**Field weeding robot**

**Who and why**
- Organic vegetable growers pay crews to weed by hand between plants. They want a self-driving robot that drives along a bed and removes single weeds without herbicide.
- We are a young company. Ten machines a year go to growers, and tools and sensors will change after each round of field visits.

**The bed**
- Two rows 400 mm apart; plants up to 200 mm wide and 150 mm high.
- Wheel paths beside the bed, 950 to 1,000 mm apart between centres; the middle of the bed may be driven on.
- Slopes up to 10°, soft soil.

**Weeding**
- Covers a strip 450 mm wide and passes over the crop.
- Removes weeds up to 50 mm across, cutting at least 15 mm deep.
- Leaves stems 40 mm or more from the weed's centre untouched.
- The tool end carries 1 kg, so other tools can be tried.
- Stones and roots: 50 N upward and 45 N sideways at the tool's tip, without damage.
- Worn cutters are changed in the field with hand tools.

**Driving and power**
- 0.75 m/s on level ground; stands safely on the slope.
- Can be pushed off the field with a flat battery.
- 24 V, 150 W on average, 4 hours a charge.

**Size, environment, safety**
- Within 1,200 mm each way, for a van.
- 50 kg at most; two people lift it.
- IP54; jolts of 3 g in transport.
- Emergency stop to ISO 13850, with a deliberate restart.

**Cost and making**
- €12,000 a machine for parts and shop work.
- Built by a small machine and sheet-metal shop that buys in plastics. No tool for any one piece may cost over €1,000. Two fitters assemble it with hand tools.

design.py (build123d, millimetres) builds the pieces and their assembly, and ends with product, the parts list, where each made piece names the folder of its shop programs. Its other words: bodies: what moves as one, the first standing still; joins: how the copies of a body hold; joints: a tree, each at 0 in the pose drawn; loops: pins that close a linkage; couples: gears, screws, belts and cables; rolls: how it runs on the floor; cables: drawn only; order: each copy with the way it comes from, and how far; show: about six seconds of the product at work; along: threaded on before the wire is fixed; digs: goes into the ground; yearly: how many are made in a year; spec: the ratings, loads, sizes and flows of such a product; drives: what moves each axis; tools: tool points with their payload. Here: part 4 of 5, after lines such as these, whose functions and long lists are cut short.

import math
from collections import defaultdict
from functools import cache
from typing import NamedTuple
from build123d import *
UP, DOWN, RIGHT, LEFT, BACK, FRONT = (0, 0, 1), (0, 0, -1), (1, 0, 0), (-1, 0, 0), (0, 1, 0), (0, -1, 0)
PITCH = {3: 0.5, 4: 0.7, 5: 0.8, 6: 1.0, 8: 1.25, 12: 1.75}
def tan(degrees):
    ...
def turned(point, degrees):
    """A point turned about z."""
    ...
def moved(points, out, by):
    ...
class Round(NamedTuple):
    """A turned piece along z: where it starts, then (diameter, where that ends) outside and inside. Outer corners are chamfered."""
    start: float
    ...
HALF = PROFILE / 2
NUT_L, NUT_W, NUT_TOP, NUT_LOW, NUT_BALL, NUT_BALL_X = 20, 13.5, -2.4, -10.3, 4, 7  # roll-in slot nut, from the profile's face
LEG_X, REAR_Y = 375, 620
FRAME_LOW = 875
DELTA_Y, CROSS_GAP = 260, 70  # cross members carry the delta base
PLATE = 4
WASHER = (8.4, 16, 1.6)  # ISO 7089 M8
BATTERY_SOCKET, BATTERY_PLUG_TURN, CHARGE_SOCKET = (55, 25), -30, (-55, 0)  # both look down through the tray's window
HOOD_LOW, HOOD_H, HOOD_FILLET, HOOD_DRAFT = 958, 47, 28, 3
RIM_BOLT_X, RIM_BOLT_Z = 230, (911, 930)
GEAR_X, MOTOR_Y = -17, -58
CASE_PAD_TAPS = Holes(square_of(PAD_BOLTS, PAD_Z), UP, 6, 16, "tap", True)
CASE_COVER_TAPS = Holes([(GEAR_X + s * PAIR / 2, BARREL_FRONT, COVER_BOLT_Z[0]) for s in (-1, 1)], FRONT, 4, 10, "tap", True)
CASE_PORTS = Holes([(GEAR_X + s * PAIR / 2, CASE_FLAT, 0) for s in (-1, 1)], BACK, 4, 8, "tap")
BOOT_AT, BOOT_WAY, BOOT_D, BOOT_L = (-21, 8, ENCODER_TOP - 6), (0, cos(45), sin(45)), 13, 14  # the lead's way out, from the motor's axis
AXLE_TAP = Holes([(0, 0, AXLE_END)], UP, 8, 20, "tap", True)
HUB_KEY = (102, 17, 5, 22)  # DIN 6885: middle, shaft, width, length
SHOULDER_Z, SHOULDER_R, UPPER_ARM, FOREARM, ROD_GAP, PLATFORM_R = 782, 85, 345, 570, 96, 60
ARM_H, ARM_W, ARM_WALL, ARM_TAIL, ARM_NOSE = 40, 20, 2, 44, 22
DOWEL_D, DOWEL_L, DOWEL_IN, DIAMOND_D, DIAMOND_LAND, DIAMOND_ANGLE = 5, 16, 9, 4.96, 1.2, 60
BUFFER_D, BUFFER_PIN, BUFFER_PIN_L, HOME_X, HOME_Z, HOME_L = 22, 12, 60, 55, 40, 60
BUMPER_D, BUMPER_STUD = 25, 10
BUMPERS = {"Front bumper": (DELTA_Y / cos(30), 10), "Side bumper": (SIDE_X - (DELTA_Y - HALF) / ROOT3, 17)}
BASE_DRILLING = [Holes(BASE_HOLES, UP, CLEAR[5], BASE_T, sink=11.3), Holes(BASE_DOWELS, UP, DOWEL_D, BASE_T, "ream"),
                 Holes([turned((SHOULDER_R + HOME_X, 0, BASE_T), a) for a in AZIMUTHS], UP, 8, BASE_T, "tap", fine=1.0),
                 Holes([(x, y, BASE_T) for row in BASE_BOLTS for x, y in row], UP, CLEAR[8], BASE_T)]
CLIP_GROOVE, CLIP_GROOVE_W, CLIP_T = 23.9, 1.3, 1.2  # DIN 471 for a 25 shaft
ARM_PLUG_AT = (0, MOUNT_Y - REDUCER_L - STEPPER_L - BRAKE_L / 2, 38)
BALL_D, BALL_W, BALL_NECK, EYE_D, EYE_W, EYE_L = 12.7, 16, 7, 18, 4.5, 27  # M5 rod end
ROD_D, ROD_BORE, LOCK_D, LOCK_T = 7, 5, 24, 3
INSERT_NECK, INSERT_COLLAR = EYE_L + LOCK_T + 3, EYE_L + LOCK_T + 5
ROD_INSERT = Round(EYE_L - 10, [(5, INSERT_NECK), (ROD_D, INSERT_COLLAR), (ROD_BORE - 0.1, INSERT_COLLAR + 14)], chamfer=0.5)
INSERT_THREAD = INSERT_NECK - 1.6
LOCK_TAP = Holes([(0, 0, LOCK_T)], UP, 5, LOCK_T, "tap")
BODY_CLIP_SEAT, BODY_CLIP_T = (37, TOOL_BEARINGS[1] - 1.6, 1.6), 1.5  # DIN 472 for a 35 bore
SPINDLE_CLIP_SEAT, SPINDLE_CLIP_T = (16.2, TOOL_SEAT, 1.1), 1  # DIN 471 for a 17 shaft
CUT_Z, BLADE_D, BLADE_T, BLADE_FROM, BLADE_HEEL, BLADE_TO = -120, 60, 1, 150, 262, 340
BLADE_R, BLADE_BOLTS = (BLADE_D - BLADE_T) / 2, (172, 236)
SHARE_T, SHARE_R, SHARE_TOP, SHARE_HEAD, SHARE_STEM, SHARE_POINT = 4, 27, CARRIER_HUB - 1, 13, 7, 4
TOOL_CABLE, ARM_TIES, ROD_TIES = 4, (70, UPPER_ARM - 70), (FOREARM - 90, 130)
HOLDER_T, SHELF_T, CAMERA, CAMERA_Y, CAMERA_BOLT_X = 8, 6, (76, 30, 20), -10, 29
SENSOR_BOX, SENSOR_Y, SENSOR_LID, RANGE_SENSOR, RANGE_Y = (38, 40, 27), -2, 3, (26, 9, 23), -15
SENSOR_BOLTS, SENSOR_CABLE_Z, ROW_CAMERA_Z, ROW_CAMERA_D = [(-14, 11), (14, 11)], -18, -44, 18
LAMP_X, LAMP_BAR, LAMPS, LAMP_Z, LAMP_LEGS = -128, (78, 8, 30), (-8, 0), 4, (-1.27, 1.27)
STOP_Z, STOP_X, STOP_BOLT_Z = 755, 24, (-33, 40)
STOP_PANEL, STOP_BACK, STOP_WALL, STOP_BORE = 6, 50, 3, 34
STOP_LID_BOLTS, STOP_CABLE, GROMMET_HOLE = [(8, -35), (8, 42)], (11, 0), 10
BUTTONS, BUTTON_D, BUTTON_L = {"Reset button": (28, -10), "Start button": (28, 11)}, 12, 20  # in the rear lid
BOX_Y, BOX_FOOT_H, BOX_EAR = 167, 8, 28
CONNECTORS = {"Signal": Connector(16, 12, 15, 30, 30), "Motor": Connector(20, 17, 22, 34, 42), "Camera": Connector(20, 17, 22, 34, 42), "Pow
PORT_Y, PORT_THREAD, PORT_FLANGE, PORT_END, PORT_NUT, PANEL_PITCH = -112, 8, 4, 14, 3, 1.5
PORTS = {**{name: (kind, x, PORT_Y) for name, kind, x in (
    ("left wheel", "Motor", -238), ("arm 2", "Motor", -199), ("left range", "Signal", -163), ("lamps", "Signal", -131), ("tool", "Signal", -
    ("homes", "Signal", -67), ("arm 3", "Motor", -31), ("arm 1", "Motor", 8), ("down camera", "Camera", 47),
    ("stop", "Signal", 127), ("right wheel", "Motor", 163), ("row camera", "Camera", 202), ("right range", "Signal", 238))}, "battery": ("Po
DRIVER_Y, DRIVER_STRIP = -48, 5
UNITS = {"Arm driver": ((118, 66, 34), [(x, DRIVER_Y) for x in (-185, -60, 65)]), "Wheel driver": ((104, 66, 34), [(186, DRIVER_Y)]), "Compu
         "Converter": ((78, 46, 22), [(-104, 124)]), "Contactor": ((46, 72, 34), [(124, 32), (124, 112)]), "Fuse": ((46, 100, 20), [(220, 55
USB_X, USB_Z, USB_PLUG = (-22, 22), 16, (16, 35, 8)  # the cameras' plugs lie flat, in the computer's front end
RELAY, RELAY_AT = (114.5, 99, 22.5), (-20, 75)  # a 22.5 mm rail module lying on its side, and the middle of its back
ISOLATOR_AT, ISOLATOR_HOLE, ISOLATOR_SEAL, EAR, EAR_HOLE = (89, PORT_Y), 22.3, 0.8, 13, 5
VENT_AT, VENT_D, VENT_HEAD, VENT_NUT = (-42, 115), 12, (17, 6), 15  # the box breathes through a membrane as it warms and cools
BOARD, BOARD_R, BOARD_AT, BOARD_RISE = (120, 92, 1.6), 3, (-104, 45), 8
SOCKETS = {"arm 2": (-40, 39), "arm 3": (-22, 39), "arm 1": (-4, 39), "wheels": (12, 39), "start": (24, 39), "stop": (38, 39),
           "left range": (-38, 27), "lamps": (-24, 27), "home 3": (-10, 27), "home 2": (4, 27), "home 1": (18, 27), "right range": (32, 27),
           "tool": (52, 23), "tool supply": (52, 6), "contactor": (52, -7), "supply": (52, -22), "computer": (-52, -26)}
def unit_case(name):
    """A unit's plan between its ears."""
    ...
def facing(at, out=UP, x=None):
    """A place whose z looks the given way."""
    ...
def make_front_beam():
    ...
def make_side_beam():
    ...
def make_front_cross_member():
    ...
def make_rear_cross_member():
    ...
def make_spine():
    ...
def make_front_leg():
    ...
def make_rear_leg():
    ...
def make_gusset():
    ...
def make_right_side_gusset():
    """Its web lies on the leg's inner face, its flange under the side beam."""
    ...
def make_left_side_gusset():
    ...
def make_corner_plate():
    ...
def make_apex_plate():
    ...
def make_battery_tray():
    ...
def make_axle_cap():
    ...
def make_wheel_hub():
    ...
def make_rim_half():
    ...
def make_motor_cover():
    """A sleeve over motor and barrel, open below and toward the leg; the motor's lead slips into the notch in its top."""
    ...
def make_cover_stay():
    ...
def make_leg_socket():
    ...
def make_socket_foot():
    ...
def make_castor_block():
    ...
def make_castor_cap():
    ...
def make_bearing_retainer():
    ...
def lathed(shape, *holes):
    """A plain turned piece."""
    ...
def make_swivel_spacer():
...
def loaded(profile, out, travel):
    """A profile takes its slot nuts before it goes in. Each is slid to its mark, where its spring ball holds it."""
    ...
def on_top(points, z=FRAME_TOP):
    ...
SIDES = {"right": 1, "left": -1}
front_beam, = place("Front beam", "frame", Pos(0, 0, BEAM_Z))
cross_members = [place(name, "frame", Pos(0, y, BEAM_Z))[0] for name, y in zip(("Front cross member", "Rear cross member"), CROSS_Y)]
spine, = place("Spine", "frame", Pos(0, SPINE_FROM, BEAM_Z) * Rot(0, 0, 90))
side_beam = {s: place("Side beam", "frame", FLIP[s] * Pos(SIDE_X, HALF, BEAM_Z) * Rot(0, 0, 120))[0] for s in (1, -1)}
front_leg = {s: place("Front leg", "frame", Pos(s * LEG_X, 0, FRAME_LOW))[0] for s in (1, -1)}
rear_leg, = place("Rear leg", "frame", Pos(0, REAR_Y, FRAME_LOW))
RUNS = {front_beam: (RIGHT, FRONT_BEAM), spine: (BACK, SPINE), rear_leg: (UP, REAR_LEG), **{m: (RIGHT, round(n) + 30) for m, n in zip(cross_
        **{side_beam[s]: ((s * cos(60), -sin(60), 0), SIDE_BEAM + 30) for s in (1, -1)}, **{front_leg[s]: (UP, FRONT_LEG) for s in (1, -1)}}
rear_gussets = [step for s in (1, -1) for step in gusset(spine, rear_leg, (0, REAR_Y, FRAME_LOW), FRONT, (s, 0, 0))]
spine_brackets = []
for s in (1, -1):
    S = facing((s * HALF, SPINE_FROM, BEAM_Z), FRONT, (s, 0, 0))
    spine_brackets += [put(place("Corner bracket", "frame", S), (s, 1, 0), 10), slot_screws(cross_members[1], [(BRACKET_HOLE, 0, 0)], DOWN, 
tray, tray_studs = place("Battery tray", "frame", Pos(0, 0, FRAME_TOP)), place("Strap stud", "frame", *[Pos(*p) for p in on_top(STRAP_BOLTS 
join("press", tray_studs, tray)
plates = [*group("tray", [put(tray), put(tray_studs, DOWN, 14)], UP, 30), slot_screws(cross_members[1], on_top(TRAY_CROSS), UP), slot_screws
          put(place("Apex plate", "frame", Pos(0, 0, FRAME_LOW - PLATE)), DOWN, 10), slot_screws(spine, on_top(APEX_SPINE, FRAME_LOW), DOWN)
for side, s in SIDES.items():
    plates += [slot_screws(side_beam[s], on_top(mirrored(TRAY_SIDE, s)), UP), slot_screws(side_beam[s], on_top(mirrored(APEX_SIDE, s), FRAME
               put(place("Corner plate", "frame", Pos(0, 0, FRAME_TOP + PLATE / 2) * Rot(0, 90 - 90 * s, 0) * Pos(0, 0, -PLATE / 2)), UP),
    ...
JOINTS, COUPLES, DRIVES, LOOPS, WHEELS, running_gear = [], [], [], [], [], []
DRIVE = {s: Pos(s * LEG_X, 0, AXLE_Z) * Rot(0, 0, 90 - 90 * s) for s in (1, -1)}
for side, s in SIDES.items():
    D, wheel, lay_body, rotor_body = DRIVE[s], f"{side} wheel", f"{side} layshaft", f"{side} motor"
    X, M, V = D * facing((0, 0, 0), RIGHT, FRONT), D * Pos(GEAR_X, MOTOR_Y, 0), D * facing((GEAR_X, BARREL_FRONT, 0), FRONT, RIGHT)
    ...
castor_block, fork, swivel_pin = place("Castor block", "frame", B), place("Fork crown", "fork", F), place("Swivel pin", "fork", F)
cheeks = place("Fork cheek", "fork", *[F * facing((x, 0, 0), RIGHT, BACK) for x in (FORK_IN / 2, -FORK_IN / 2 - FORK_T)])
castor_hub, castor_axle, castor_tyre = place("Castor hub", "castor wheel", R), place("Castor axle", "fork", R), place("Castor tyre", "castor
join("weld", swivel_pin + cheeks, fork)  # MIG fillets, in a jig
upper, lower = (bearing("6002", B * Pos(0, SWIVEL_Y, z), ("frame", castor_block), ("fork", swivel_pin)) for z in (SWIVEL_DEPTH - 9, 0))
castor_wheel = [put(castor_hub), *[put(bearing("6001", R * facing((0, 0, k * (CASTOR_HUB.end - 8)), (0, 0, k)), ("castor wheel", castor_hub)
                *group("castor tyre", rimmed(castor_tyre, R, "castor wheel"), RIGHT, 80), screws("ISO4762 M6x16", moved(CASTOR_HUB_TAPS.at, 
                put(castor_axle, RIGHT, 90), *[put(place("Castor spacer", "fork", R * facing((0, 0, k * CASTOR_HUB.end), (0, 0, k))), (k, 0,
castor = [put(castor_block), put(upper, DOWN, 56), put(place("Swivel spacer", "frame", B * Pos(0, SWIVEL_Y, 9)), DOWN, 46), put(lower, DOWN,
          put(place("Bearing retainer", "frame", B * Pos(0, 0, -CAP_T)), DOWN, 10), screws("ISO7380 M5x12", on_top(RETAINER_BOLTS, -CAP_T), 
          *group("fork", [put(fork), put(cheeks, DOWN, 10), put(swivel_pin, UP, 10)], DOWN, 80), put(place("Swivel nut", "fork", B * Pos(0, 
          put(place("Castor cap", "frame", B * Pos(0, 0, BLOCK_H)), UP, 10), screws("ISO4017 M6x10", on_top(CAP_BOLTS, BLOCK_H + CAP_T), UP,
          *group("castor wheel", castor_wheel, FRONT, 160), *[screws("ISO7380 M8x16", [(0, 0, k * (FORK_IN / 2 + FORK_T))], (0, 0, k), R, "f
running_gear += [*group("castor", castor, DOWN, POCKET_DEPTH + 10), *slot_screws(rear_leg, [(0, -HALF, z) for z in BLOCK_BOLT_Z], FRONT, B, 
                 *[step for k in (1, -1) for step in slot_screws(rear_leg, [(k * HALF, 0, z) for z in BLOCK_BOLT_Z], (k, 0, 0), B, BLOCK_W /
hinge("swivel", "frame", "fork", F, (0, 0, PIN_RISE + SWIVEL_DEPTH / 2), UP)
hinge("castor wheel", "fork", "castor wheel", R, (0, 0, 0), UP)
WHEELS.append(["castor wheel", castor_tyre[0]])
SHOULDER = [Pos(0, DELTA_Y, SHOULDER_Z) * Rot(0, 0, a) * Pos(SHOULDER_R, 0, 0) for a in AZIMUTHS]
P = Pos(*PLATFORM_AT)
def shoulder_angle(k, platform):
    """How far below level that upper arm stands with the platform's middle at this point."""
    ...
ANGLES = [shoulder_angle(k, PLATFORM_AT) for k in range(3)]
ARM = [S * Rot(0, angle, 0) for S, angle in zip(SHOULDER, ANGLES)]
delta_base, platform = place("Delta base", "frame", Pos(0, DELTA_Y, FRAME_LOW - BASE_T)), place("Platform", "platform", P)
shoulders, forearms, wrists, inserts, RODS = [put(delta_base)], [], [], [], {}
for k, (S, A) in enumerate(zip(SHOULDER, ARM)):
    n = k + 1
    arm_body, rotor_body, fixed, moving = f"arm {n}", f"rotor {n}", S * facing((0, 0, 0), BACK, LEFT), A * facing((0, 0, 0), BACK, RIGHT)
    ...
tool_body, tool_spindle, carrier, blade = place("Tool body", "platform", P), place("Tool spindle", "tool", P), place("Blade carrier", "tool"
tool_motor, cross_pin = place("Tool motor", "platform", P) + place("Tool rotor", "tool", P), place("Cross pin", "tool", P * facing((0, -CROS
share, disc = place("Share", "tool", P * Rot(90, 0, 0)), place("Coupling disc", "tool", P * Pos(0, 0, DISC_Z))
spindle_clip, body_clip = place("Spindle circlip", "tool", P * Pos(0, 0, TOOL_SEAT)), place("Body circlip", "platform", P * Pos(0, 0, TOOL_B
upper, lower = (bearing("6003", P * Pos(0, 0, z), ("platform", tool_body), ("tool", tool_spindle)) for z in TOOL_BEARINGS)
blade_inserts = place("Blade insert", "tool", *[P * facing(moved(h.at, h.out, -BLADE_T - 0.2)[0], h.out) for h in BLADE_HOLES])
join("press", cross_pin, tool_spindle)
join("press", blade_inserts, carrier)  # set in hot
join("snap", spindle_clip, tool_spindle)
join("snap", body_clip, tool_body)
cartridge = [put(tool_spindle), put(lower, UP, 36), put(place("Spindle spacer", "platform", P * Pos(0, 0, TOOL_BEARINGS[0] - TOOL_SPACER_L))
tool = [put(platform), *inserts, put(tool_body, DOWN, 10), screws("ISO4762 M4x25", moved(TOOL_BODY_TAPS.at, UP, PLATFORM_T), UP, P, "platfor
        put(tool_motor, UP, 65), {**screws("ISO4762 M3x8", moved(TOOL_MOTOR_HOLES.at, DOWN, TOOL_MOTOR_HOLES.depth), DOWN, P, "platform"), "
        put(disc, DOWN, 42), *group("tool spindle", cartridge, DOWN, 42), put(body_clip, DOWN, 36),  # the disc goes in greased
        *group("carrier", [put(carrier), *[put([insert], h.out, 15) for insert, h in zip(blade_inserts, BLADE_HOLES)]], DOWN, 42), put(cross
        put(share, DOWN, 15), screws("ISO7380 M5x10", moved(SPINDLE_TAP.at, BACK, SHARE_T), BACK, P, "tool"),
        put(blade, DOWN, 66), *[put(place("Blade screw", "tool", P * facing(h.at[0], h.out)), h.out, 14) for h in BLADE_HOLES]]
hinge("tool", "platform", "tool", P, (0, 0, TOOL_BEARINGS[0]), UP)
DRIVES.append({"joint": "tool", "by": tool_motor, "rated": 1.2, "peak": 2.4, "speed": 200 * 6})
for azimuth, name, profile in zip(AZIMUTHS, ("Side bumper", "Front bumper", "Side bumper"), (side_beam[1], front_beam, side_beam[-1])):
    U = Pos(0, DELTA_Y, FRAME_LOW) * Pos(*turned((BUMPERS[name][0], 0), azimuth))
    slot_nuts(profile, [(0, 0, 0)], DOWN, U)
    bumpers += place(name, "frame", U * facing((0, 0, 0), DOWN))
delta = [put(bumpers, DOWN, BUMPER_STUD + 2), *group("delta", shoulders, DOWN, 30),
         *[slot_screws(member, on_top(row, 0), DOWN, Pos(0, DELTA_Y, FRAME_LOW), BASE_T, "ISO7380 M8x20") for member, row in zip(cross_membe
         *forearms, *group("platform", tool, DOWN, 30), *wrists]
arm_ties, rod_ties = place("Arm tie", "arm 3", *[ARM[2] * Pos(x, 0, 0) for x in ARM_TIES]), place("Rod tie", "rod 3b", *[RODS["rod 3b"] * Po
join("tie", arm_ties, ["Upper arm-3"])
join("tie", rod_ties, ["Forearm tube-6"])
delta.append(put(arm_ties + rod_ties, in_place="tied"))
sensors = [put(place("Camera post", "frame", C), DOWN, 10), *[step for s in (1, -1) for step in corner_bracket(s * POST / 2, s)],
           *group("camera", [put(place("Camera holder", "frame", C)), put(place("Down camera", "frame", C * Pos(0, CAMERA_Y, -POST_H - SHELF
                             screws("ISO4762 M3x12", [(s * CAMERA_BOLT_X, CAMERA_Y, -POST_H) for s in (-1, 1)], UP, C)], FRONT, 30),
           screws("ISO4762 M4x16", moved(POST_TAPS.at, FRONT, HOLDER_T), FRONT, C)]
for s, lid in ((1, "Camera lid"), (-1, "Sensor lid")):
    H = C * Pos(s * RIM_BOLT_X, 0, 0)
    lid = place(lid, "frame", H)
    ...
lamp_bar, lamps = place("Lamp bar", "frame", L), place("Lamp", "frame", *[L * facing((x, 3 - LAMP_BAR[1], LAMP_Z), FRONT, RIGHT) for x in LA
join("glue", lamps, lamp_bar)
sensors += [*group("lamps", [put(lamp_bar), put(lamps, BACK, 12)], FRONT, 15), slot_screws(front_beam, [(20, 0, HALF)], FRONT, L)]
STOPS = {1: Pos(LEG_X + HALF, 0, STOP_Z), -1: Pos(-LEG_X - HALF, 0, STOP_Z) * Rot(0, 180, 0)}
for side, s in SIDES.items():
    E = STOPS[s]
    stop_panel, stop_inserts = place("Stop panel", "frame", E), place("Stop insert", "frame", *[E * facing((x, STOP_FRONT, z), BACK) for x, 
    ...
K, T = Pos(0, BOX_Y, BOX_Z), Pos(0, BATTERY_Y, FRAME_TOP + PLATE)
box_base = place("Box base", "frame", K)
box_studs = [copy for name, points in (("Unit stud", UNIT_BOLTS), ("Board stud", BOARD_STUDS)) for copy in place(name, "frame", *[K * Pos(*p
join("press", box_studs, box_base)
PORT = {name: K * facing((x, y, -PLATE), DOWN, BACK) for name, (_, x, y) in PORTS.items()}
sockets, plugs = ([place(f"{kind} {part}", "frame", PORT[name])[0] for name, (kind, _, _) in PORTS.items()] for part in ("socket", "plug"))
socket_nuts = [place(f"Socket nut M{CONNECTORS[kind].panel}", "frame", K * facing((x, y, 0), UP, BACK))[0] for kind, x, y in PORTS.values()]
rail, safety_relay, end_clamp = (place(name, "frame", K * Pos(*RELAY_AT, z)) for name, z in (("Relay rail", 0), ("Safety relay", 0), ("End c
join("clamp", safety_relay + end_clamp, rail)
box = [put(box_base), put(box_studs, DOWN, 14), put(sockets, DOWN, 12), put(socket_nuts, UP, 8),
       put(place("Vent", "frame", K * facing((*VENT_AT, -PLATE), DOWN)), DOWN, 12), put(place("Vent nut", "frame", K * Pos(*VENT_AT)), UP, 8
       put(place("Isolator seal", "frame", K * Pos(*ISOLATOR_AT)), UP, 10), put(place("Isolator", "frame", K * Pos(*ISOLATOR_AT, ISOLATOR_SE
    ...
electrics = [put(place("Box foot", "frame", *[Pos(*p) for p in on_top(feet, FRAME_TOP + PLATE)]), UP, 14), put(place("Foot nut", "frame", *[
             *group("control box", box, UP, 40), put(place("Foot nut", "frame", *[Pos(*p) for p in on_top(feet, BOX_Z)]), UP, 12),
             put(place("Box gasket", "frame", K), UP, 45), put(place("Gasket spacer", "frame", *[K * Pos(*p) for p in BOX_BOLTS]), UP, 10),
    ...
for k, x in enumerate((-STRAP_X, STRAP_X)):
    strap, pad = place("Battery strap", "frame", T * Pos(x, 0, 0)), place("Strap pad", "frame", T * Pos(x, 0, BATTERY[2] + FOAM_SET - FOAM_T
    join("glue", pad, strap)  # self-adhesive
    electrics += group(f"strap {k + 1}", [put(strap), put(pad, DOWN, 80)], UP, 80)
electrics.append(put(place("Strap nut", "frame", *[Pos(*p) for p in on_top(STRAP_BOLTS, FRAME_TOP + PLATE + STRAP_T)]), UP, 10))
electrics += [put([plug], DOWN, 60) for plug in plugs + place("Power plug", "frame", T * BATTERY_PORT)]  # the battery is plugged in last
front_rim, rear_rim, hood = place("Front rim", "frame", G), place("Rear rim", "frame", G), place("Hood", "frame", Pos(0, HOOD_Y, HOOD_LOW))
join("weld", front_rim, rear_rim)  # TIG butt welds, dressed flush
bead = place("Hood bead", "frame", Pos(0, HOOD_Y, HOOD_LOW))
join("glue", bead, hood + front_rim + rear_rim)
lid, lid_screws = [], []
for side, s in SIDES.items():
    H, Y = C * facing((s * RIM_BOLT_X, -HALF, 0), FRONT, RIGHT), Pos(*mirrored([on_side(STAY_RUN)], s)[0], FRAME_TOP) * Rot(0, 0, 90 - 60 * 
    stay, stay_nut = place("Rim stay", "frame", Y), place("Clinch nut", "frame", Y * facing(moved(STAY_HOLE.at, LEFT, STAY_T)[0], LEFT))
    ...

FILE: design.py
lid += [*group("hood", [put(front_rim), put(rear_rim, BACK, 10), put(hood, UP, 20), put(bead, in_place="poured")], UP, 120), *lid_screws]

ORDER = [put([spine]), put(SLOT_NUTS[spine], *RUNS[spine]), *loaded(rear_leg, DOWN, 10), *rear_gussets, *loaded(cross_members[1], UP, 45), *spine_brackets,
         *[step for profile in (*side_beam.values(), cross_members[0], front_beam) for step in loaded(profile, UP, 45)],
         *[step for profile in front_leg.values() for step in loaded(profile, DOWN, 10)], *plates, *running_gear, *delta, *sensors, *electrics, *lid]


# ======== Cables ========
def run(d, corners, body="frame", frame=HERE):
    """Points of a cable that is laid straight between corners and bent round them at 3.5 diameters."""
    corners = [Vector(p) for p in corners]
    ways = [(b - a).normalized() for a, b in zip(corners, corners[1:])]
    marks = [(corners[0], ways[0])]
    for corner, before, after in zip(corners[1:], ways, ways[1:]):
        back = 3.5 * d * tan(before.get_angle(after) / 2)
        marks += [(corner - before * back, before), (corner + after * back, after)]
    marks.append((corners[-1], ways[-1]))
    return [[body, point(frame, p), way(frame, w)] for k, (p, w) in enumerate(marks) if not k or (p - marks[k - 1][0]).length > 1]


def slack(body, frame, at, toward):
    """The crown of a free loop beside a joint."""
    return [[body, point(frame, at), way(frame, toward)]]


def cable(d, *parts, finish="black rubber"):
    return {"d": d, "finish": finish, "through": [mark for part in parts for mark in part]}


def tail(name, y, *corners, aside=0):
    """Out of a plug under the box, back as far as y, and on round these corners."""
    size = CONNECTORS[PORTS[name][0]]
    x, end, z = point(PORT[name], (size.reach, aside, size.drop))
    return [(x, end, z), (x, y, z), *corners]


def wheel_cable(side, s):
    boot = DRIVE[s] * Pos(GEAR_X, MOTOR_Y) * facing(BOOT_AT, BOOT_WAY)
    tip, behind = point(boot, (0, 0, BOOT_L)), HALF + WHEEL_CABLE / 2 + 0.2
    out, low = [], [(tip[0], behind, tip[2] + abs(behind - tip[1]))]
    if s > 0:  # this motor stands before its leg, so the cable comes round the socket
        knee = point(boot, (0, 0, BOOT_L + 15))
        out, low = [(250, 140, 893)], [(LEG_X, 45, 345), (knee[0] + 4, 42, knee[2]), knee]
    return run(WHEEL_CABLE, tail(f"{side} wheel", 140, *out, (s * LEG_X, 118, 790), (s * LEG_X, behind, 700), (s * LEG_X, behind, 420), *low, tip))


def battery_core(s):
    box, pack = (point(frame, (CONNECTORS["Power"].reach, side * 3.5, CONNECTORS["Power"].drop)) for frame, side in ((PORT["battery"], s), (T * BATTERY_PORT, -s)))
    bend = moved([pack], turned(RIGHT, BATTERY_PLUG_TURN), 28)[0]
    return run(5.5, [box, (box[0], box[1] + 21, box[2]), (box[0], box[1] + 21, UNDER_Z), (box[0], 358, UNDER_Z), bend, pack])


# In the box each end of a lead is a list: where it is plugged in, and the bend before that if it doesn't point up.
def port(name, x=0):
    return [(PORTS[name][1] + x, PORTS[name][2], PORT_THREAD - PLATE)]


def terminal(name, x=0, end=1, copy=0):
    """A plug on top of a unit: on a driver's strip, or at the back (1) or front (-1) end of another."""
    (_, d, h), places = UNITS[name]
    y = -d / 2 + 4 if "driver" in name else end * (unit_case(name)[1] / 2 - 5)
    return [(places[copy][0] + x, places[copy][1] + y, h)]


def socket_at(name):
    return [(BOARD_AT[0] + SOCKETS[name][0], BOARD_AT[1] + SOCKETS[name][1], BOARD_RISE + BOARD[2])]


def isolator(x, y):
    return [(ISOLATOR_AT[0] + x, ISOLATOR_AT[1] + y, ISOLATOR_SEAL + 32)]


def relay(x, end):
    return [(RELAY_AT[0] + x, RELAY_AT[1] + end * (RELAY[1] / 2 + out), RELAY[2] / 2) for out in (0, 15)]


def usb(k):
    x, y = UNITS["Computer"][1][0]
    return [(x + USB_X[k], y - unit_case("Computer")[1] / 2 - USB_PLUG[1] - out, USB_Z) for out in (0, 15)]


def arches(finish, *leads):
    return [cable(d, run(d, [*start, (*start[-1][:2], height), (*end[-1][:2], height), *end[::-1]], frame=K), finish=finish) for d, start, end, height in leads]


def motor_cores(name, x, *corners):
    """From a motor's socket to the front of its driver's strip."""
    (_, d, h), start = UNITS["Arm driver"][0], port(name)[0]
    return cable(6.5, run(6.5, [start, *on_top([start[:2], *corners, (x, DRIVER_Y - d / 2 - DRIVER_STRIP)], h - 6)], frame=K), finish="grey rubber")


WHEEL_CABLE, ARM_CABLE, UNDER_Z, OVER_Z = 10, 9, 855, 921
ARM_PLUGS = [point(S, ARM_PLUG_AT) for S in SHOULDER]
HOMES = [point(S, (HOME_X, 0, HOME_Z + HOME_L)) for S in SHOULDER]
RANGE_Z, EYE_Z, SENSOR_BACK = FRAME_LOW + SENSOR_CABLE_Z, FRAME_LOW + ROW_CAMERA_Z, RANGE_Y + RANGE_SENSOR[1] / 2
STOP_SPLIT, LEFT_SPLIT = (point(E, (STOP_CABLE[0], STOP_BACK - 5, STOP_CABLE[1])) for E in STOPS.values())

# Supply rails
# - 21 to 29.4 V, 40 A: 7S lithium-ion pack with its own protection, by a plugged lead of 2 x 6 mm2 to the fuse block's 40 A fuse and negative bus, and on to the isolator.
# - Logic, from the isolator through the 7.5 A fuse: converter, safety relay, contactor coils and controller board (its own 0.5 A fuse and 5 V regulator).
# - 5 V, 6 A from the converter: vision computer, which feeds both cameras.
# - Motors, after two contactors in series: wheel driver (2 x 10.5 A peak), and through the 15 A fuse the three arm drivers (4 A each) and the board's 4 A fuse for the tool.
#   The first contactor charges this rail through the 1 A fuse, 10 ohms and the safety relay's fourth contact; the board closes the second, which bridges them, half a second later.
#   A stop opens that contact too, so a welded contactor leaves the rail dead; a short on the rail draws 2.9 A and blows the 1 A fuse.
# Loads
# - Each shoulder's stepper, encoder and power-off brake: its arm driver, by a hybrid cable of 9 mm (4 x 0.75, 2 x 0.34 and 6 x 0.14 mm2).
# - Each wheel's motor, encoder and power-off brake: one channel of the wheel driver, by a hybrid cable of 10 mm (3 x 1.5, 2 x 0.34 and 10 x 0.14 mm2) down the back of the leg.
#   Two of its thin cores lead from the brake's release switch to the safety relay.
# - Tool motor: supply, speed, enable and tacho from the board, by a cable along upper arm 3 and its outer rod, with a loop at each joint; two poles of the plug carry each side of its supply.
# - Home sensors (battery voltage, open collector; their three leads share one plug), range sensors and lamps (5 V): inputs and outputs of the board.
# Control
# - The board gives each arm driver step and direction, and has a serial link to the computer. The wheel driver takes its speeds from the computer and sends both encoders' counts back, by CAN.
# - All four drivers have an alarm line to the board. An alarm, or a tool whose tacho falls silent, drops the enable line of them all and of the tool, and the brakes close.
# - Stop buttons, one on each front leg, with two normally closed contacts each, joined in series in the plug that their leads share: the safety relay, which drops both contactors and opens the precharge path and the enable line; the brakes close and the computer stays on.
#   The relay closes again only on the reset button, and only if both contactors' mirror contacts show them open. Nothing moves until the start button is pressed.
#   The relay's signalling contact tells the board of a stop and of the reset; the board times the precharge from there.
# - The two wheel brakes' release switches lie in series in the safety relay's own supply: with either release latched it drops, and can't be reset.
# In the box a red or black lead is one core, and a grey one has all the cores of its circuit.
CABLES = [
    cable(ARM_CABLE, run(ARM_CABLE, tail("arm 1", 160, (ARM_PLUGS[0][0], 160, 893), (*ARM_PLUGS[0][:2], 893), ARM_PLUGS[0]))),
    cable(ARM_CABLE, run(ARM_CABLE, tail("arm 2", 115, (PORTS["arm 2"][1], 160, UNDER_Z), (*ARM_PLUGS[1][:2], UNDER_Z), ARM_PLUGS[1]))),
    cable(ARM_CABLE, run(ARM_CABLE, tail("arm 3", 112, (-26, 150, OVER_Z), (-10, 250, OVER_Z), (-10, 250, UNDER_Z), (*ARM_PLUGS[2][:2], UNDER_Z), ARM_PLUGS[2]))),
    *[cable(WHEEL_CABLE, wheel_cable(side, s)) for side, s in SIDES.items()],
    cable(3, run(3, tail("homes", 94, (-56, 110, OVER_Z), (66, 110, OVER_Z), (66, 215, OVER_Z), (*HOMES[0][:2], OVER_Z), HOMES[0], aside=3.2))),
    cable(3, run(3, tail("homes", 110, (*HOMES[1][:2], 897), HOMES[1]))),
    cable(3, run(3, tail("homes", 102, (-110, 120, 897), (-160, 140, 864), (-160, HOMES[2][1], 864), (-130, HOMES[2][1], 895), (*HOMES[2][:2], 895), HOMES[2], aside=-3.2))),
    *[cable(3, run(3, tail(f"{side} range", 98, (PORTS[f"{side} range"][1], 98, RANGE_Z), (s * RIM_BOLT_X, 45, RANGE_Z), (s * RIM_BOLT_X, SENSOR_BACK, RANGE_Z)))) for side, s in SIDES.items()],
    cable(3, run(3, tail("lamps", 98, (-147, 98, OVER_Z), (-147, 30, OVER_Z), (LAMP_X - 4, -23, OVER_Z), (LAMP_X - 4, -23, FRAME_LOW + LAMP_Z + 12)))),
    *[cable(0.8, run(0.8, [(LAMP_X - 4, -23, FRAME_LOW + LAMP_Z + 12), (LAMP_X + x + leg_x, -22, FRAME_LOW + LAMP_Z + 0.25)]), finish=finish)
      for x in LAMPS for leg_x, finish in zip(LAMP_LEGS, ("black rubber", "red rubber"))],
    cable(5.5, run(5.5, tail("down camera", 118, (PORTS["down camera"][1], 118, 840), (0, 60, 781), (0, CAMERA_Y + CAMERA[1] / 2, 781)))),
    cable(4.5, run(4.5, tail("row camera", 115, (PORTS["row camera"][1], 115, EYE_Z), (RIM_BOLT_X, 50, EYE_Z), (RIM_BOLT_X, 8, EYE_Z)))),
    cable(6, run(6, tail("stop", 160, (270, 160, 897), (STOP_SPLIT[0], 160, STOP_Z), STOP_SPLIT, aside=2.2))),
    cable(4, run(4, tail("stop", 110, (PORTS["stop"][1] - 3.2, 110, 866), (PORTS["stop"][1] - 3.2, 70, 866), (-300, 70, 866), (-300, 160, 866), (LEFT_SPLIT[0], 160, STOP_Z), LEFT_SPLIT, aside=-3.2))),
    *[cable(2, run(2, [LEFT_SPLIT, point(STOPS[-1], (STOP_X - 6, 18, z))]), finish="grey rubber") for z in (-4, 4)],
    *[cable(2, run(2, [STOP_SPLIT, point(STOPS[1], end)]), finish="grey rubber") for end in [(STOP_X - 6, 18, -4), (STOP_X - 6, 18, 4), *[(x - 5, STOP_BACK + STOP_WALL - BUTTON_L + 2, z) for x, z in BUTTONS.values()]]],
    *[cable(5.5, battery_core(s), finish=finish) for s, finish in ((1, "red rubber"), (-1, "black rubber"))],
    cable(TOOL_CABLE, run(TOOL_CABLE, tail("tool", 102, (PORTS["tool"][1], 102, 850), (-140, 170, 850), (-140, 262, 850))), slack("frame", SHOULDER[2], (-12, 62, 20), (0, -0.3, -1)),
          run(TOOL_CABLE, [(x, (ARM_W + TOOL_CABLE) / 2 + 0.2, 0) for x in (ARM_TIES[0] - 5, ARM_TIES[1] + 5)], "arm 3", ARM[2]), slack("arm 3", ARM[2], (UPPER_ARM - 25, 100, -35), (0, 0.15, -1)),
          run(TOOL_CABLE, [(-(ROD_D + TOOL_CABLE) / 2 - 0.2, 0, z) for z in (ROD_TIES[0] + 5, ROD_TIES[1] - 5)], "rod 3b", RODS["rod 3b"]), slack("platform", P, (-95, -25, 45), (0.5, -0.3, -1)),
          run(TOOL_CABLE, moved([TOOL_PLUG], LEFT, 12) + [TOOL_PLUG], "platform", P)),
    *[motor_cores(name, PORTS[name][1]) for name in ("arm 2", "arm 3", "right wheel")], motor_cores("arm 1", 28), motor_cores("left wheel", 184, (-205, -142), (184, -142)),
    *arches("red rubber",
            (5.5, port("battery", 3.5), terminal("Fuse", 17), 61), (5.5, terminal("Fuse", 9, -1), isolator(12, 4), 53), (5.5, isolator(-10, 10), terminal("Contactor", 12, -1), 53),
            (5.5, terminal("Contactor", 12), terminal("Contactor", 12, -1, 1), 54), (5.5, terminal("Contactor", 17, 1, 1), terminal("Wheel driver", -10), 60),
            (3, terminal("Contactor", 18, -1, 1), terminal("Fuse", -4, -1), 48), (3, terminal("Fuse", 11), terminal("Precharge resistor", 14, -1), 35),
            (3, terminal("Precharge resistor", -14), relay(75, 1), 55), (3, relay(82, 1), terminal("Contactor", 3, 1, 1), 49),
            (4, isolator(12, -12), terminal("Fuse", 18, -1), 50), (3, terminal("Fuse", -4), terminal("Converter", 18), 53),
            (4, terminal("Contactor", 10, 1, 1), terminal("Fuse", 5), 61), (4, terminal("Fuse", 0, -1), terminal("Arm driver", 38, copy=2), 49)),
    *arches("black rubber",
            (5.5, port("battery", -3.5), terminal("Fuse", -18, -1), 43), (5.5, terminal("Fuse", -9, -1), terminal("Wheel driver", 4), 59),
            (4, terminal("Fuse", -18), terminal("Arm driver", 30, copy=2), 52), (3, terminal("Fuse", -12), terminal("Converter", 18, -1), 51)),
    *arches("grey rubber",
            (5, terminal("Arm driver", 22, copy=2), terminal("Arm driver", 38, copy=1), 54), (5, terminal("Arm driver", 22, copy=1), terminal("Arm driver", 38), 52),
            (3, terminal("Arm driver", 30, copy=1), socket_at("tool supply"), 55),
            (3, terminal("Converter", 8), relay(60, 1), 56), (3, terminal("Converter", 8, -1), socket_at("supply"), 33), (3, terminal("Converter", -14), terminal("Computer", 28), 44),
            (3, relay(108, -1), terminal("Contactor", -14), 45), (3, relay(108, 1), terminal("Contactor", -14, -1, 1), 44), (3, terminal("Contactor", -14, 1, 1), socket_at("contactor"), 48),
            (4, port("stop", 2), relay(90, -1), 39), (3, port("stop", -3), socket_at("start"), 57), (3, relay(60, -1), socket_at("stop"), 38),
            (3, terminal("Computer", 10, -1), socket_at("computer"), 43), (3, terminal("Computer", 28, -1), terminal("Wheel driver", -30), 45),
            (4, port("down camera"), usb(0), 60), (4, port("row camera"), usb(1), 62), (4, port("tool", 4), socket_at("tool"), 37),
            (3, socket_at("arm 2"), terminal("Arm driver", -30), 49), (3, socket_at("arm 3"), terminal("Arm driver", -30, copy=1), 49),
            (3, socket_at("arm 1"), terminal("Arm driver", -30, copy=2), 48), (3, socket_at("wheels"), terminal("Wheel driver", -21), 63),
            (3, port("left range"), socket_at("left range"), 39), (3, port("lamps"), socket_at("lamps"), 37), (3, port("right range"), socket_at("right range"), 60),
            (3, port("homes", 3.2), socket_at("home 1"), 56), (3, port("homes"), socket_at("home 2"), 41), (3, port("homes", -3.2), socket_at("home 3"), 48),
            (3, port("left wheel", -5), relay(30, -1), 52), (3, port("right wheel", -5), relay(75, -1), 57))]


# ======== Product ========
def made(name, material, finish, **more):
    return name, {"folder": name.lower().replace(" ", "_"), "material": material, "finish": finish, **more}


def bought(name, what, finish, material, grams, **more):
    return name, {"bought": what, "finish": finish, "material": material, "grams": grams, **more}


def thread(male, d, pitch, z0, z1):
    return {"male": male, "d": d, "pitch": pitch, "from": [0, 0, z0], "to": [0, 0, z1]}


def taps(*sets):
    return [{"male": False, "d": h.d, "pitch": h.pitch, "from": list(p), "to": list(moved([p], h.out, -h.depth)[0])} for h in sets for p in h.at]


def reach(*at, **more):
    """The shoulders' moves that bring the platform to a point."""
    return {**{f"shoulder {k + 1}": round(shoulder_angle(k, at) - ANGLES[k], 1) for k in range(3)}, **more}


EXTRUDED, MACHINED, SHEET, STEEL, STAINLESS = "aluminium 6063-T6", "aluminium 6061-T6", "aluminium 5052-H32", "mild steel S235", "stainless steel 303"
WEAR_STEEL = "wear steel 450 HB"
SILVER, BLUE, BLACK, BLACK_ANODISED, BLACK_PLASTIC, PALE = "aluminium", "#0b3d91 paint", "black paint", "black anodised", "black plastic", "#d8d8d2 plastic"
WHEEL_MOTOR = "brushless DC motor 24 V 150 W 3000 rpm with back-drivable hypoid gearbox 50:1, encoder and 0.2 N m power-off brake with latching hand release and release switch, IP54"
ARM_MOTOR = "closed-loop stepper motor NEMA 23, 24 V 4 A 1.3 N m, with 1.5 N m power-off brake and 1000-line encoder, IP54"
REDUCER, ROD_END = "two-stage planetary gearbox 20:1, 25 N m, NEMA 23, 14 mm keyed shaft", "high-misalignment rod end M5, polymer eye, stainless ball, 35 degrees of tilt"
TOOL_MOTOR = "brushless geared motor 32 mm, 30:1, 24 V 25 W 200 rpm, with built-in driver, enable input, 3 A current limit and tacho, shaft with two flats, IP54"
PLUGGED = {"Signal": ("M12, 8 poles of 2 A", 16, 14), "Motor": ("M17 hybrid, 4 poles of 14 A and 13 for signals", 35, 55), "Camera": ("M17 for USB 3", 25, 30), "Power": ("M23, 2 poles of 45 A", 60, 80)}
PIECES = dict([
    *[made(name, EXTRUDED, SILVER) for name in ("Front beam", "Side beam", "Front cross member", "Rear cross member", "Spine", "Front leg", "Rear leg", "Upper arm", "Battery stop")],
    *[made(name, SHEET, BLUE) for name in ("Gusset", "Right side gusset", "Left side gusset", "Front rim", "Rear rim")],
    *[made(name, SHEET, SILVER) for name in ("Corner plate", "Apex plate", "Battery tray", "Battery strap", "Castor cap", "Bearing retainer", "Box base")],
    made("Delta base", MACHINED, BLACK_ANODISED, threads=taps(BASE_DRILLING[2])),
    *[made(name, MACHINED, SILVER) for name in ("Arm plug", "Swivel spacer", "Castor spacer", "Spindle spacer")], *[made(name, "aluminium 7075-T6", SILVER) for name in ("Elbow stud", "Wrist cone")],
    *[made(name, MACHINED, BLACK_ANODISED) for name in ("Wheel hub", "Castor block", "Castor hub", "Shoulder mount", "Bearing housing", "Camera post", "Hood bracket")],
    *[made(name, STEEL, BLACK) for name in ("Leg socket", "Socket foot")], made("Rim half", "steel DC01", BLACK),
    *[made(name, STEEL, "zinc steel") for name in ("Rim stay", "Axle cap", "Cover stay")], *[made(name, "structural steel S355", "zinc steel") for name in ("Fork crown", "Fork cheek", "Swivel pin")],
    *[made(name, STAINLESS, "stainless steel") for name in ("Shoulder shaft", "Castor axle", "Tool spindle")],
    made("Rod insert", "aluminium 7075-T6", BLACK_ANODISED, threads=[thread(True, 5, PITCH[5], ROD_INSERT.start, INSERT_THREAD)]), made("Lock wheel", MACHINED, SILVER, threads=taps(LOCK_TAP)),
    *[made(name, "PA12", BLACK_PLASTIC) for name in ("Motor cover", "Blade carrier", "Camera holder", "Lamp bar", "Stop panel", "Stop housing", "Stop lid", "Plain stop lid")],
    *[made(name, "PA12", PALE) for name in ("Sensor housing", "Sensor lid", "Camera lid")],
    made("Platform", "PA12", "#55565c plastic"), made("Tool body", MACHINED, BLACK_ANODISED),
    made("Blade", WEAR_STEEL, "#ecd00c paint"), *[made(name, WEAR_STEEL, "blackened steel") for name in ("Share", "Coupling disc")],
    made("Hood", "ASA", "white plastic"), made("Box cover", "PC", "clear"), *[made(name, "foam", "black foam") for name in ("Box gasket", "Strap pad")], made("Controller board", "FR4", "green plastic"),
    *[(name, {"bought": name, "material": "stainless steel", "finish": "stainless steel"}) for name in sorted(SCREWS)],
    *[(f"Bearing {size} {ring}", {"bought": f"BEARING {size}"}) for size in BEARINGS for ring in ("inner", "outer")],
    *[(name, {"bought": what}) for name, what in (("Elbow nut", "ISO7040 M5"), ("Swivel nut", "ISO7040 M12"), ("Foot nut", "ISO7040 M6"), ("Strap nut", "ISO7040 M5"), ("Unit nut", "ISO10511 M4"),
                                                  ("Strap stud", "STUD M5x15"), ("Unit stud", "STUD M4x12"), ("Board stud", "STUD M3x8"), ("Clinch nut", "CLINCH M6"), ("Sensor nut", "ISO4035 M8x1"), ("Elbow bolt", "ROD M5x130"), ("Dowel", "ISO2338 5x16"),
                                                  ("Buffer pin", "ISO2338 12x60"), ("Platform insert", "INSERT M5x10"), ("Blade insert", "INSERT M4x8"), ("Stop insert", "INSERT M3x4"), ("Lamp", "LED 3"))],
    ("Washer", {"bought": "ISO7089 M8", "material": "stainless steel", "finish": "stainless steel"}), ("Ledge pin", {"bought": "ISO2338 4x16", "finish": "blackened steel"}),
    ("Blade screw", {"bought": "ISO7380 M4x8", "material": "stainless steel", "finish": "blackened steel"}),
    bought("Slot nut", "roll-in slot nut M8 with spring ball, for slot 8", "zinc steel", "steel", 11, threads=[thread(False, 8, PITCH[8], NUT_TOP, NUT_LOW)]),
    bought("Corner bracket", "die-cast corner bracket 40 for slot 8", SILVER, "aluminium", 38),
    bought("Diamond pin", "diamond locating pin with small head 4.96, shank 6 p6, 16 long, hardened", "steel", "steel", 3),
    bought("Cross pin", "slotted spring pin ISO 8752 3 x 24, 3.3 to 3.5 across when free", "stainless steel", "stainless steel", 0.8),
    bought("Key 5", "parallel key DIN 6885 A 5x5x22", "steel", "steel", 4),
    bought("Gasket spacer", "compression limiter for M4, 4.2 x 6 x 4.1", "stainless steel", "stainless steel", 0.5), bought("Cover washer", "large washer ISO 7093 M4", "stainless steel", "stainless steel", 0.8),
    bought("Isolator seal", "EPDM sealing washer 22 x 36 x 1", "black rubber", "rubber EPDM", 1),
    bought("Stop grommet", "push-in grommet 6 for a 10 hole", "black rubber", "rubber EPDM", 1),
    bought("Small grommet", "push-in grommet 4 for a 10 hole", "black rubber", "rubber EPDM", 1),
    *[bought(name, f"rubber bumper {BUMPER_D} x {high} with M8 x {BUMPER_STUD} stud", "black rubber", "rubber", grams, threads=[thread(True, 8, PITCH[8], 0, -BUMPER_STUD)])
      for (name, (_, high)), grams in zip(BUMPERS.items(), (18, 22))],
    bought("Arm tie", "cable tie 3.6 x 200", BLACK_PLASTIC, "PA6", 1), bought("Rod tie", "cable tie 3.6 x 100", BLACK_PLASTIC, "PA6", 0.3),
    bought("Hood bead", "polyurethane adhesive sealant", "white rubber", "rubber", 80),
    bought("Circlip", "circlip DIN 471 25 x 1.2", "blackened steel", "spring steel", 2, flexible=True), bought("Buffer", "rubber buffer sleeve 12 x 22 x 20", "black rubber", "rubber", 7),
    bought("Spindle circlip", "circlip DIN 471 17 x 1", "blackened steel", "spring steel", 1, flexible=True), bought("Body circlip", "circlip DIN 472 35 x 1.5", "blackened steel", "spring steel", 4, flexible=True),
    bought("Drive tyre", "lug tyre 11 x 4.00-4, foam filled", "#2e2e31 rubber", "rubber", 1700), bought("Castor tyre", "block tyre 8 x 3.00-4, foam filled", "#2a2826 rubber", "rubber", 750),
    bought("Gear case", WHEEL_MOTOR, BLACK, "aluminium", 1150, threads=taps(CASE_PAD_TAPS, CASE_COVER_TAPS, CASE_PORTS)),
    bought("Axle", WHEEL_MOTOR, "steel", "steel", 780, threads=taps(AXLE_TAP)), bought("Layshaft", WHEEL_MOTOR, "steel", "steel", 150),
    bought("Wheel stator", WHEEL_MOTOR, BLACK, "steel", 720), bought("Wheel rotor", WHEEL_MOTOR, "copper", "steel", 340),
    bought("Wheel brake", WHEEL_MOTOR, BLACK, "steel", 180), bought("Wheel encoder", WHEEL_MOTOR, BLACK_PLASTIC, "plastic", 40),
    bought("Arm stator", ARM_MOTOR, BLACK, "steel", 500), bought("Arm rotor", ARM_MOTOR, "steel", "steel", 230), bought("Arm brake", ARM_MOTOR, BLACK, "steel", 200), bought("Arm encoder", ARM_MOTOR, BLACK_PLASTIC, "plastic", 35),

    bought("Reducer case", REDUCER, BLACK, "steel", 520, threads=taps(*REDUCER_TAPS)), bought("Reducer output", REDUCER, "steel", "steel", 170), bought("Reducer sun", REDUCER, "steel", "steel", 30),
    bought("Home sensor", "inductive proximity sensor M8x1, 6 mm on all metals, NPN, 10 to 30 V, IP67", "stainless steel", "stainless steel", 15, threads=[thread(True, 8, 1, 0, HOME_L)]),
    bought("Forearm tube", "carbon fibre tube 7 x 5, cut to 500", BLACK_PLASTIC, "carbon fibre", 15),
    bought("Rod end", ROD_END, BLACK_PLASTIC, "plastic", 3, threads=[thread(False, 5, PITCH[5], EYE_L, EYE_L - 12)]), bought("Rod end ball", ROD_END, "stainless steel", "stainless steel", 7),
    bought("Tool motor", TOOL_MOTOR, "#3a3a42 paint", "steel", 190, threads=taps(TOOL_MOTOR_TAPS)), bought("Tool rotor", TOOL_MOTOR, "steel", "steel", 70),
    bought("Down camera", "colour and depth camera USB 3, 5 V 2 W, IP65", BLACK_PLASTIC, "aluminium", 75, threads=taps(CAMERA_TAPS)), bought("Row camera", "bullet camera USB 18 mm, 5 V 1 W, IP67", BLACK_PLASTIC, "aluminium", 25),
    bought("Range sensor", "time-of-flight range sensor 5 V 0.1 W, IP65", BLACK_PLASTIC, "plastic", 8),
    bought("Stop button", "emergency stop button 22 mm, two normally closed contacts, 30 V 3 A, IP67", "#c8202c plastic", "plastic", 45, threads=[thread(True, 22, 1, 0, -14)]),
    bought("Panel nut", "panel nut M22x1", BLACK_PLASTIC, "plastic", 3, threads=[thread(False, 22, 1, 0, 5)]),
    *[bought(name, f"{colour} push button 12 mm, one normally open contact, 30 V 2 A, IP67", f"{colour} plastic", "plastic", 6, threads=[thread(True, BUTTON_D, 0.75, 0, -10)])
      for name, colour in zip(BUTTONS, ("blue", "green"))],
    bought("Button nut", "panel nut M12x0.75", "stainless steel", "stainless steel", 1, threads=[thread(False, BUTTON_D, 0.75, 0, 2.5)]),
    *[bought(f"{kind} socket", f"keyed panel socket {PLUGGED[kind][0]}, IP67, with a flat on its thread, seal and leads", "nickel", "zinc", PLUGGED[kind][1],
             threads=[thread(True, size.panel, PANEL_PITCH, 0, -PORT_THREAD), thread(True, size.barrel, 1, PORT_FLANGE, PORT_END)]) for kind, size in CONNECTORS.items()],
    *[bought(f"Socket nut M{d}", f"lock nut M{d}x1.5", "nickel", "brass", grams, threads=[thread(False, d, PANEL_PITCH, 0, PORT_NUT)]) for d, grams in ((16, 3), (20, 5), (25, 7))],
    *[bought(f"{kind} plug", f"keyed angled plug {PLUGGED[kind][0]}, IP67", BLACK_PLASTIC, "plastic", PLUGGED[kind][2],
             threads=[thread(False, size.barrel, 1, PORT_FLANGE + 1, PORT_END)]) for kind, size in CONNECTORS.items()],
    bought("Vent", "membrane vent M12x1.5 with seal, 4 l/min at 7 kPa, IP67", BLACK_PLASTIC, "plastic", 2, threads=[thread(True, VENT_D, PANEL_PITCH, 0, -PORT_THREAD)]),
    bought("Vent nut", "lock nut M12x1.5", "nickel", "brass", 2, threads=[thread(False, VENT_D, PANEL_PITCH, 0, PORT_NUT)]),
    bought("Isolator", "battery isolator switch 48 V 100 A, 22 mm", "#c8202c plastic", "plastic", 90, threads=[thread(True, 22, 1, 0, -13)]),
    bought("Arm driver", "closed-loop stepper driver 20 to 50 V 6 A with brake and alarm outputs", BLACK, "aluminium", 230), bought("Wheel driver", "dual brushless motor driver 12 to 36 V 2 x 20 A with a current limit for each quadrant, speed ramps, encoder inputs, brake and alarm outputs and CAN", "#274b8f paint", "aluminium", 180),
    bought("Computer", "vision computer 5 V 15 W with USB 3 and CAN", "#44474c paint", "aluminium", 260), bought("Converter", "DC-DC converter 18 to 36 V in, 5 V 6 A out", SILVER, "aluminium", 90),
    bought("Safety relay", "two-channel safety relay 19 to 30 V 2 W, four force-guided contacts of 6 A and a normally closed signalling contact, monitored reset, feedback loop and rail clip", "#e6c414 plastic", "plastic", 180),
    bought("Relay rail", "angle bracket with a top-hat stub, for one 35 mm rail module", "zinc steel", "steel", 40), bought("End clamp", "end clamp, a clip for DIN rail TS 35", "grey plastic", "plastic", 8),
    bought("Contactor", "DC contactor 60 A with mirror contact, coil 12 to 36 V", "grey plastic", "plastic", 180), bought("Precharge resistor", "aluminium-clad resistor 10 ohm 50 W", "#b99a3e paint", "aluminium", 35),
    bought("Fuse", "fuse block with negative bus and four separate fuses, 40 A, 15 A, 7.5 A and 1 A", BLACK_PLASTIC, "plastic", 110),
    bought("Battery", "lithium-ion battery pack 24 V 30 Ah with protection board, thermistor, keyed M23 socket and charge socket", "#24262b plastic", "plastic", 4600,
           threads=[{"male": True, "d": CONNECTORS["Power"].barrel, "pitch": 1, "from": [*BATTERY_SOCKET, -PORT_FLANGE], "to": [*BATTERY_SOCKET, -PORT_END]}]),
    bought("Box foot", "vibration mount 20 x 8 with M6 x 12 studs", "black rubber", "steel", 14, threads=[thread(True, 6, 1, 0, -12), thread(True, 6, 1, BOX_FOOT_H, BOX_FOOT_H + 12)]),
    bought("Standoff", "hexagon spacer M3 x 8, tapped through", "brass", "brass", 1.3, threads=[thread(False, 3, PITCH[3], BOARD_RISE, 0)])])

TIP, WORK_Z = point(P, (0, 0, CUT_Z - SHARE_POINT)), 1 + SHARE_POINT - CUT_Z
# The work zone reaches 250 round the delta's axis, but only 150 behind it, where the castor swings; the controller keeps to it.
product = {
    "name": "Field weeding robot with delta arm", "yearly": 10,
    "pieces": PIECES, "bodies": dict(BODIES), "joins": JOINS, "joints": JOINTS, "loops": LOOPS, "couples": COUPLES, "drives": DRIVES,
    "tools": [{"on": share[0], "at": TIP, "payload_kg": 1}],
    "rolls": {"along": FRONT, "wheels": WHEELS},
    "digs": blade + share, "cables": CABLES, "order": ORDER,
    "show": [{"move": reach(0, DELTA_Y, 330, swivel=180, roll=150), "seconds": 1.3}, {"move": reach(170, 250, 220, roll=300), "seconds": 1},
             {"move": reach(170, 250, WORK_Z, tool=-540), "seconds": 0.8}, {"move": reach(0, 200, 350, roll=450), "seconds": 1},
             {"move": reach(-200, 200, 220), "seconds": 0.7}, {"move": reach(-200, 200, WORK_Z, tool=-1080), "seconds": 0.8}, {"move": reach(0, DELTA_Y, 350, roll=650), "seconds": 1}],
    "spec": {"grams": 50000,
             "size": [1062, None, HOOD_LOW + HOOD_H], "volts": 24, "watts": 150, "run_hours": 4, "ip": 54,
             "loads": [{"on": share[0], "newtons": 50, "way": UP, "at": TIP}, {"on": share[0], "newtons": 45, "way": BACK, "at": TIP},
                       {"on": blade[0], "newtons": 50, "way": UP, "at": point(P, turned((BLADE_R, 0, CUT_Z), BLADE_FROM))},
                       {"joint": "tool", "newton_metres": 2.4}, {"joint": "right wheel", "newton_metres": 25}, {"joint": "shoulder 1", "newton_metres": 24}]}}


def each(piece, shape):
    return [at * shape for at in PLACES[piece]]


if __name__ == "__main__":
    assembly = Compound(children=[
        *each("Front beam", make_front_beam()),  # Front beam
        *each("Front cross member", make_front_cross_member()),  # Front cross member
        *each("Rear cross member", make_rear_cross_member()),  # Rear cross member
        *each("Spine", make_spine()),  # Spine
        *each("Side beam", make_side_beam()),  # Side beam
        *each("Front leg", make_front_leg()),  # Front leg
        *each("Rear leg", make_rear_leg()),  # Rear leg
        *each("Gusset", make_gusset()),  # Gusset
        *each("Slot nut", make_slot_nut()),  # Slot nut
        *each("ISO7380 M8x16", make_screw("ISO7380 M8x16")),  # ISO7380 M8x16
        *each("Battery tray", make_battery_tray()),  # Battery tray
        *each("Strap stud", make_stud(5, 15)),  # Strap stud
        *each("Apex plate", make_apex_plate()),  # Apex plate
        *each("Corner plate", make_corner_plate()),  # Corner plate
        *each("Right side gusset", make_right_side_gusset()),  # Right side gusset
        *each("Corner bracket", make_corner_bracket()),  # Corner bracket
        *each("Left side gusset", make_left_side_gusset()),  # Left side gusset
        *each("Gear case", make_gear_case()),  # Gear case
        *each("Axle", make_axle()),  # Axle
        *each("Layshaft", make_layshaft()),  # Layshaft
        *each("Wheel stator", make_wheel_stator()),  # Wheel stator
        *each("Wheel rotor", make_wheel_rotor()),  # Wheel rotor
        *each("Wheel brake", make_wheel_brake()),  # Wheel brake
        *each("Wheel encoder", make_wheel_encoder()),  # Wheel encoder
        *each("Socket foot", make_socket_foot()),  # Socket foot
        *each("Leg socket", make_leg_socket()),  # Leg socket
        *each("Drive tyre", make_drive_tyre()),  # Drive tyre
        *each("Motor cover", make_motor_cover()),  # Motor cover
        *each("Bearing 6002 outer", make_bearing_ring("6002", False)),  # Bearing 6002 outer
        *each("Bearing 6002 inner", make_bearing_ring("6002", True)),  # Bearing 6002 inner
        *each("ISO4762 M4x16", make_screw("ISO4762 M4x16")),  # ISO4762 M4x16
        *each("ISO4762 M4x25", make_screw("ISO4762 M4x25")),  # ISO4762 M4x25
        *each("ISO7380 M4x6", make_screw("ISO7380 M4x6")),  # ISO7380 M4x6
        *each("Key 5", make_key(*HUB_KEY[2:])),  # Key 5
        *each("Wheel hub", make_wheel_hub()),  # Wheel hub
        *each("Axle cap", make_axle_cap()),  # Axle cap
        *each("ISO7380 M8x25", make_screw("ISO7380 M8x25")),  # ISO7380 M8x25
        *each("ISO10642 M6x20", make_screw("ISO10642 M6x20")),  # ISO10642 M6x20
        *each("Cover stay", make_cover_stay()),  # Cover stay
        *each("ISO7380 M4x8", make_screw("ISO7380 M4x8")),  # ISO7380 M4x8
        *each("ISO7380 M4x16", make_screw("ISO7380 M4x16")),  # ISO7380 M4x16
        *each("Washer", make_ring(*WASHER)),  # Washer
        *each("Rim half", make_rim_half()),  # Rim half
        *each("ISO4762 M6x16", make_screw("ISO4762 M6x16")),  # ISO4762 M6x16
        *each("Castor block", make_castor_block()),  # Castor block
        *each("Fork crown", make_fork_crown()),  # Fork crown
        *each("Swivel pin", make_swivel_pin()),  # Swivel pin
        *each("Fork cheek", make_fork_cheek()),  # Fork cheek
        *each("Castor hub", make_castor_hub()),  # Castor hub
        *each("Castor axle", make_castor_axle()),  # Castor axle
        *each("Castor tyre", make_castor_tyre()),  # Castor tyre
        *each("Bearing 6001 outer", make_bearing_ring("6001", False)),  # Bearing 6001 outer
        *each("Bearing 6001 inner", make_bearing_ring("6001", True)),  # Bearing 6001 inner
        *each("Castor spacer", make_castor_spacer()),  # Castor spacer
        *each("Swivel spacer", make_swivel_spacer()),  # Swivel spacer
        *each("Bearing retainer", make_bearing_retainer()),  # Bearing retainer
        *each("ISO7380 M5x12", make_screw("ISO7380 M5x12")),  # ISO7380 M5x12
        *each("Swivel nut", make_nut("ISO7040 M12")),  # Swivel nut
        *each("Castor cap", make_castor_cap()),  # Castor cap
        *each("ISO4017 M6x10", make_screw("ISO4017 M6x10")),  # ISO4017 M6x10
        *each("ISO7380 M8x35", make_screw("ISO7380 M8x35")),  # ISO7380 M8x35
        *each("Delta base", make_delta_base()),  # Delta base
        *each("Platform", make_platform()),  # Platform
        *each("Shoulder mount", make_shoulder_mount()),  # Shoulder mount
        *each("Bearing housing", make_bearing_housing()),  # Bearing housing
        *each("Shoulder shaft", make_shoulder_shaft()),  # Shoulder shaft
        *each("Reducer case", make_reducer_case()),  # Reducer case
        *each("Reducer output", make_reducer_output()),  # Reducer output
        *each("Reducer sun", make_reducer_sun()),  # Reducer sun
        *each("Arm stator", make_arm_stator()),  # Arm stator
        *each("Arm rotor", make_arm_rotor()),  # Arm rotor
        *each("Arm brake", make_arm_brake()),  # Arm brake
        *each("Arm encoder", make_arm_encoder()),  # Arm encoder
        *each("Circlip", make_circlip(CLIP_GROOVE, 30, CLIP_T)),  # Circlip
        *each("Buffer pin", make_pin(BUFFER_PIN, BUFFER_PIN_L)),  # Buffer pin
        *each("Buffer", make_ring(BUFFER_PIN - 0.3, BUFFER_D, ARM_W)),  # Buffer
        *each("Dowel", make_pin(DOWEL_D, DOWEL_L)),  # Dowel
        *each("Diamond pin", make_diamond_pin()),  # Diamond pin
        *each("Bearing 6805 outer", make_bearing_ring("6805", False)),  # Bearing 6805 outer
        *each("Bearing 6805 inner", make_bearing_ring("6805", True)),  # Bearing 6805 inner
        *each("Upper arm", make_upper_arm()),  # Upper arm
        *each("Elbow stud", make_elbow_stud()),  # Elbow stud
        *each("ISO4762 M4x12", make_screw("ISO4762 M4x12")),  # ISO4762 M4x12
        *each("ISO4762 M5x25", make_screw("ISO4762 M5x25")),  # ISO4762 M5x25
        *each("Arm plug", make_arm_plug()),  # Arm plug
        *each("ISO10642 M5x20", make_screw("ISO10642 M5x20")),  # ISO10642 M5x20
        *each("Home sensor", make_pin(8, HOME_L)),  # Home sensor
        *each("Sensor nut", make_nut("ISO4035 M8x1")),  # Sensor nut
        *each("Elbow bolt", lathed(Round(-130, [(5, 0)]))),  # Elbow bolt
        *each("Forearm tube", make_ring(ROD_BORE, ROD_D, FOREARM - 2 * INSERT_COLLAR)),  # Forearm tube
        *each("Rod insert", make_rod_insert()),  # Rod insert
        *each("Lock wheel", make_lock_wheel()),  # Lock wheel
        *each("Rod end", make_rod_end()),  # Rod end
        *each("Rod end ball", make_rod_end_ball()),  # Rod end ball
        *each("Elbow nut", make_nut("ISO7040 M5")),  # Elbow nut
        *each("Platform insert", make_insert(5, 10)),  # Platform insert
        *each("Wrist cone", make_wrist_cone()),  # Wrist cone
        *each("ISO4762 M5x35", make_screw("ISO4762 M5x35")),  # ISO4762 M5x35
        *each("Tool body", make_tool_body()),  # Tool body
        *each("Tool spindle", make_tool_spindle()),  # Tool spindle
        *each("Blade carrier", make_blade_carrier()),  # Blade carrier
        *each("Blade", make_blade()),  # Blade
        *each("Tool motor", make_tool_motor()),  # Tool motor
        *each("Tool rotor", make_tool_rotor()),  # Tool rotor
        *each("Cross pin", make_spring_pin()),  # Cross pin
        *each("ISO4762 M3x8", make_screw("ISO4762 M3x8")),  # ISO4762 M3x8
        *each("Bearing 6003 outer", make_bearing_ring("6003", False)),  # Bearing 6003 outer
        *each("Bearing 6003 inner", make_bearing_ring("6003", True)),  # Bearing 6003 inner
        *each("Spindle spacer", make_spindle_spacer()),  # Spindle spacer
        *each("Spindle circlip", make_circlip(SPINDLE_CLIP_SEAT[0], 20.5, SPINDLE_CLIP_T)),  # Spindle circlip
        *each("Body circlip", make_circlip(30.5, BODY_CLIP_SEAT[0], BODY_CLIP_T, 8)),  # Body circlip
        *each("Coupling disc", make_coupling_disc()),  # Coupling disc
        *each("Share", make_share()),  # Share
        *each("ISO7380 M5x10", make_screw("ISO7380 M5x10")),  # ISO7380 M5x10
        *each("Blade screw", make_screw("ISO7380 M4x8")),  # Blade screw
        *each("Blade insert", make_insert(4, 8)),  # Blade insert
        *each("Side bumper", make_bumper("Side bumper")),  # Side bumper
        *each("Front bumper", make_bumper("Front bumper")),  # Front bumper
        *each("TAPPING 2.9x13", make_screw("TAPPING 2.9x13")),  # TAPPING 2.9x13
        *each("ISO7380 M8x20", make_screw("ISO7380 M8x20")),  # ISO7380 M8x20
        *each("Arm tie", make_arm_tie()),  # Arm tie
        *each("Rod tie", make_rod_tie()),  # Rod tie
        *each("Camera post", make_camera_post()),  # Camera post
        *each("Camera holder", make_camera_holder()),  # Camera holder

        *each("Down camera", make_down_camera()),  # Down camera
        *each("ISO4762 M3x12", make_screw("ISO4762 M3x12")),  # ISO4762 M3x12
        *each("Camera lid", make_camera_lid()),  # Camera lid
        *each("Sensor housing", make_sensor_housing()),  # Sensor housing
        *each("Range sensor", make_range_sensor()),  # Range sensor
        *each("Row camera", make_row_camera()),  # Row camera
        *each("Sensor lid", make_sensor_lid()),  # Sensor lid
        *each("Lamp bar", make_lamp_bar()),  # Lamp bar
        *each("Lamp", make_lamp()),  # Lamp
        *each("Stop lid", make_stop_lid()),  # Stop lid
        *each("Plain stop lid", make_plain_stop_lid()),  # Plain stop lid
        *each("Small grommet", make_grommet(4)),  # Small grommet
        *each("Stop grommet", make_grommet(6)),  # Stop grommet
        *each("Reset button", make_push_button()),  # Reset button
        *each("Start button", make_push_button()),  # Start button
        *each("Button nut", make_panel_nut(BUTTON_D, 14, 2.5)),  # Button nut
        *each("Stop panel", make_stop_panel()),  # Stop panel
        *each("Stop insert", make_insert(3, 4)),  # Stop insert
        *each("Stop housing", make_stop_housing()),  # Stop housing
        *each("Stop button", make_stop_button()),  # Stop button
        *each("Panel nut", make_panel_nut(22, 26, 5)),  # Panel nut
        *each("Box base", make_box_base()),  # Box base
        *each("Unit stud", make_stud(4, 12)),  # Unit stud
        *each("Board stud", make_stud(3, 8)),  # Board stud
        *each("Signal socket", make_socket(CONNECTORS["Signal"])),  # Signal socket
        *each("Signal plug", make_plug(CONNECTORS["Signal"])),  # Signal plug
        *each("Motor socket", make_socket(CONNECTORS["Motor"])),  # Motor socket
        *each("Motor plug", make_plug(CONNECTORS["Motor"])),  # Motor plug
        *each("Camera socket", make_socket(CONNECTORS["Camera"])),  # Camera socket
        *each("Camera plug", make_plug(CONNECTORS["Camera"])),  # Camera plug
        *each("Power socket", make_socket(CONNECTORS["Power"])),  # Power socket
        *each("Power plug", make_plug(CONNECTORS["Power"])),  # Power plug
        *each("Socket nut M16", make_socket_nut(CONNECTORS["Signal"])),  # Socket nut M16
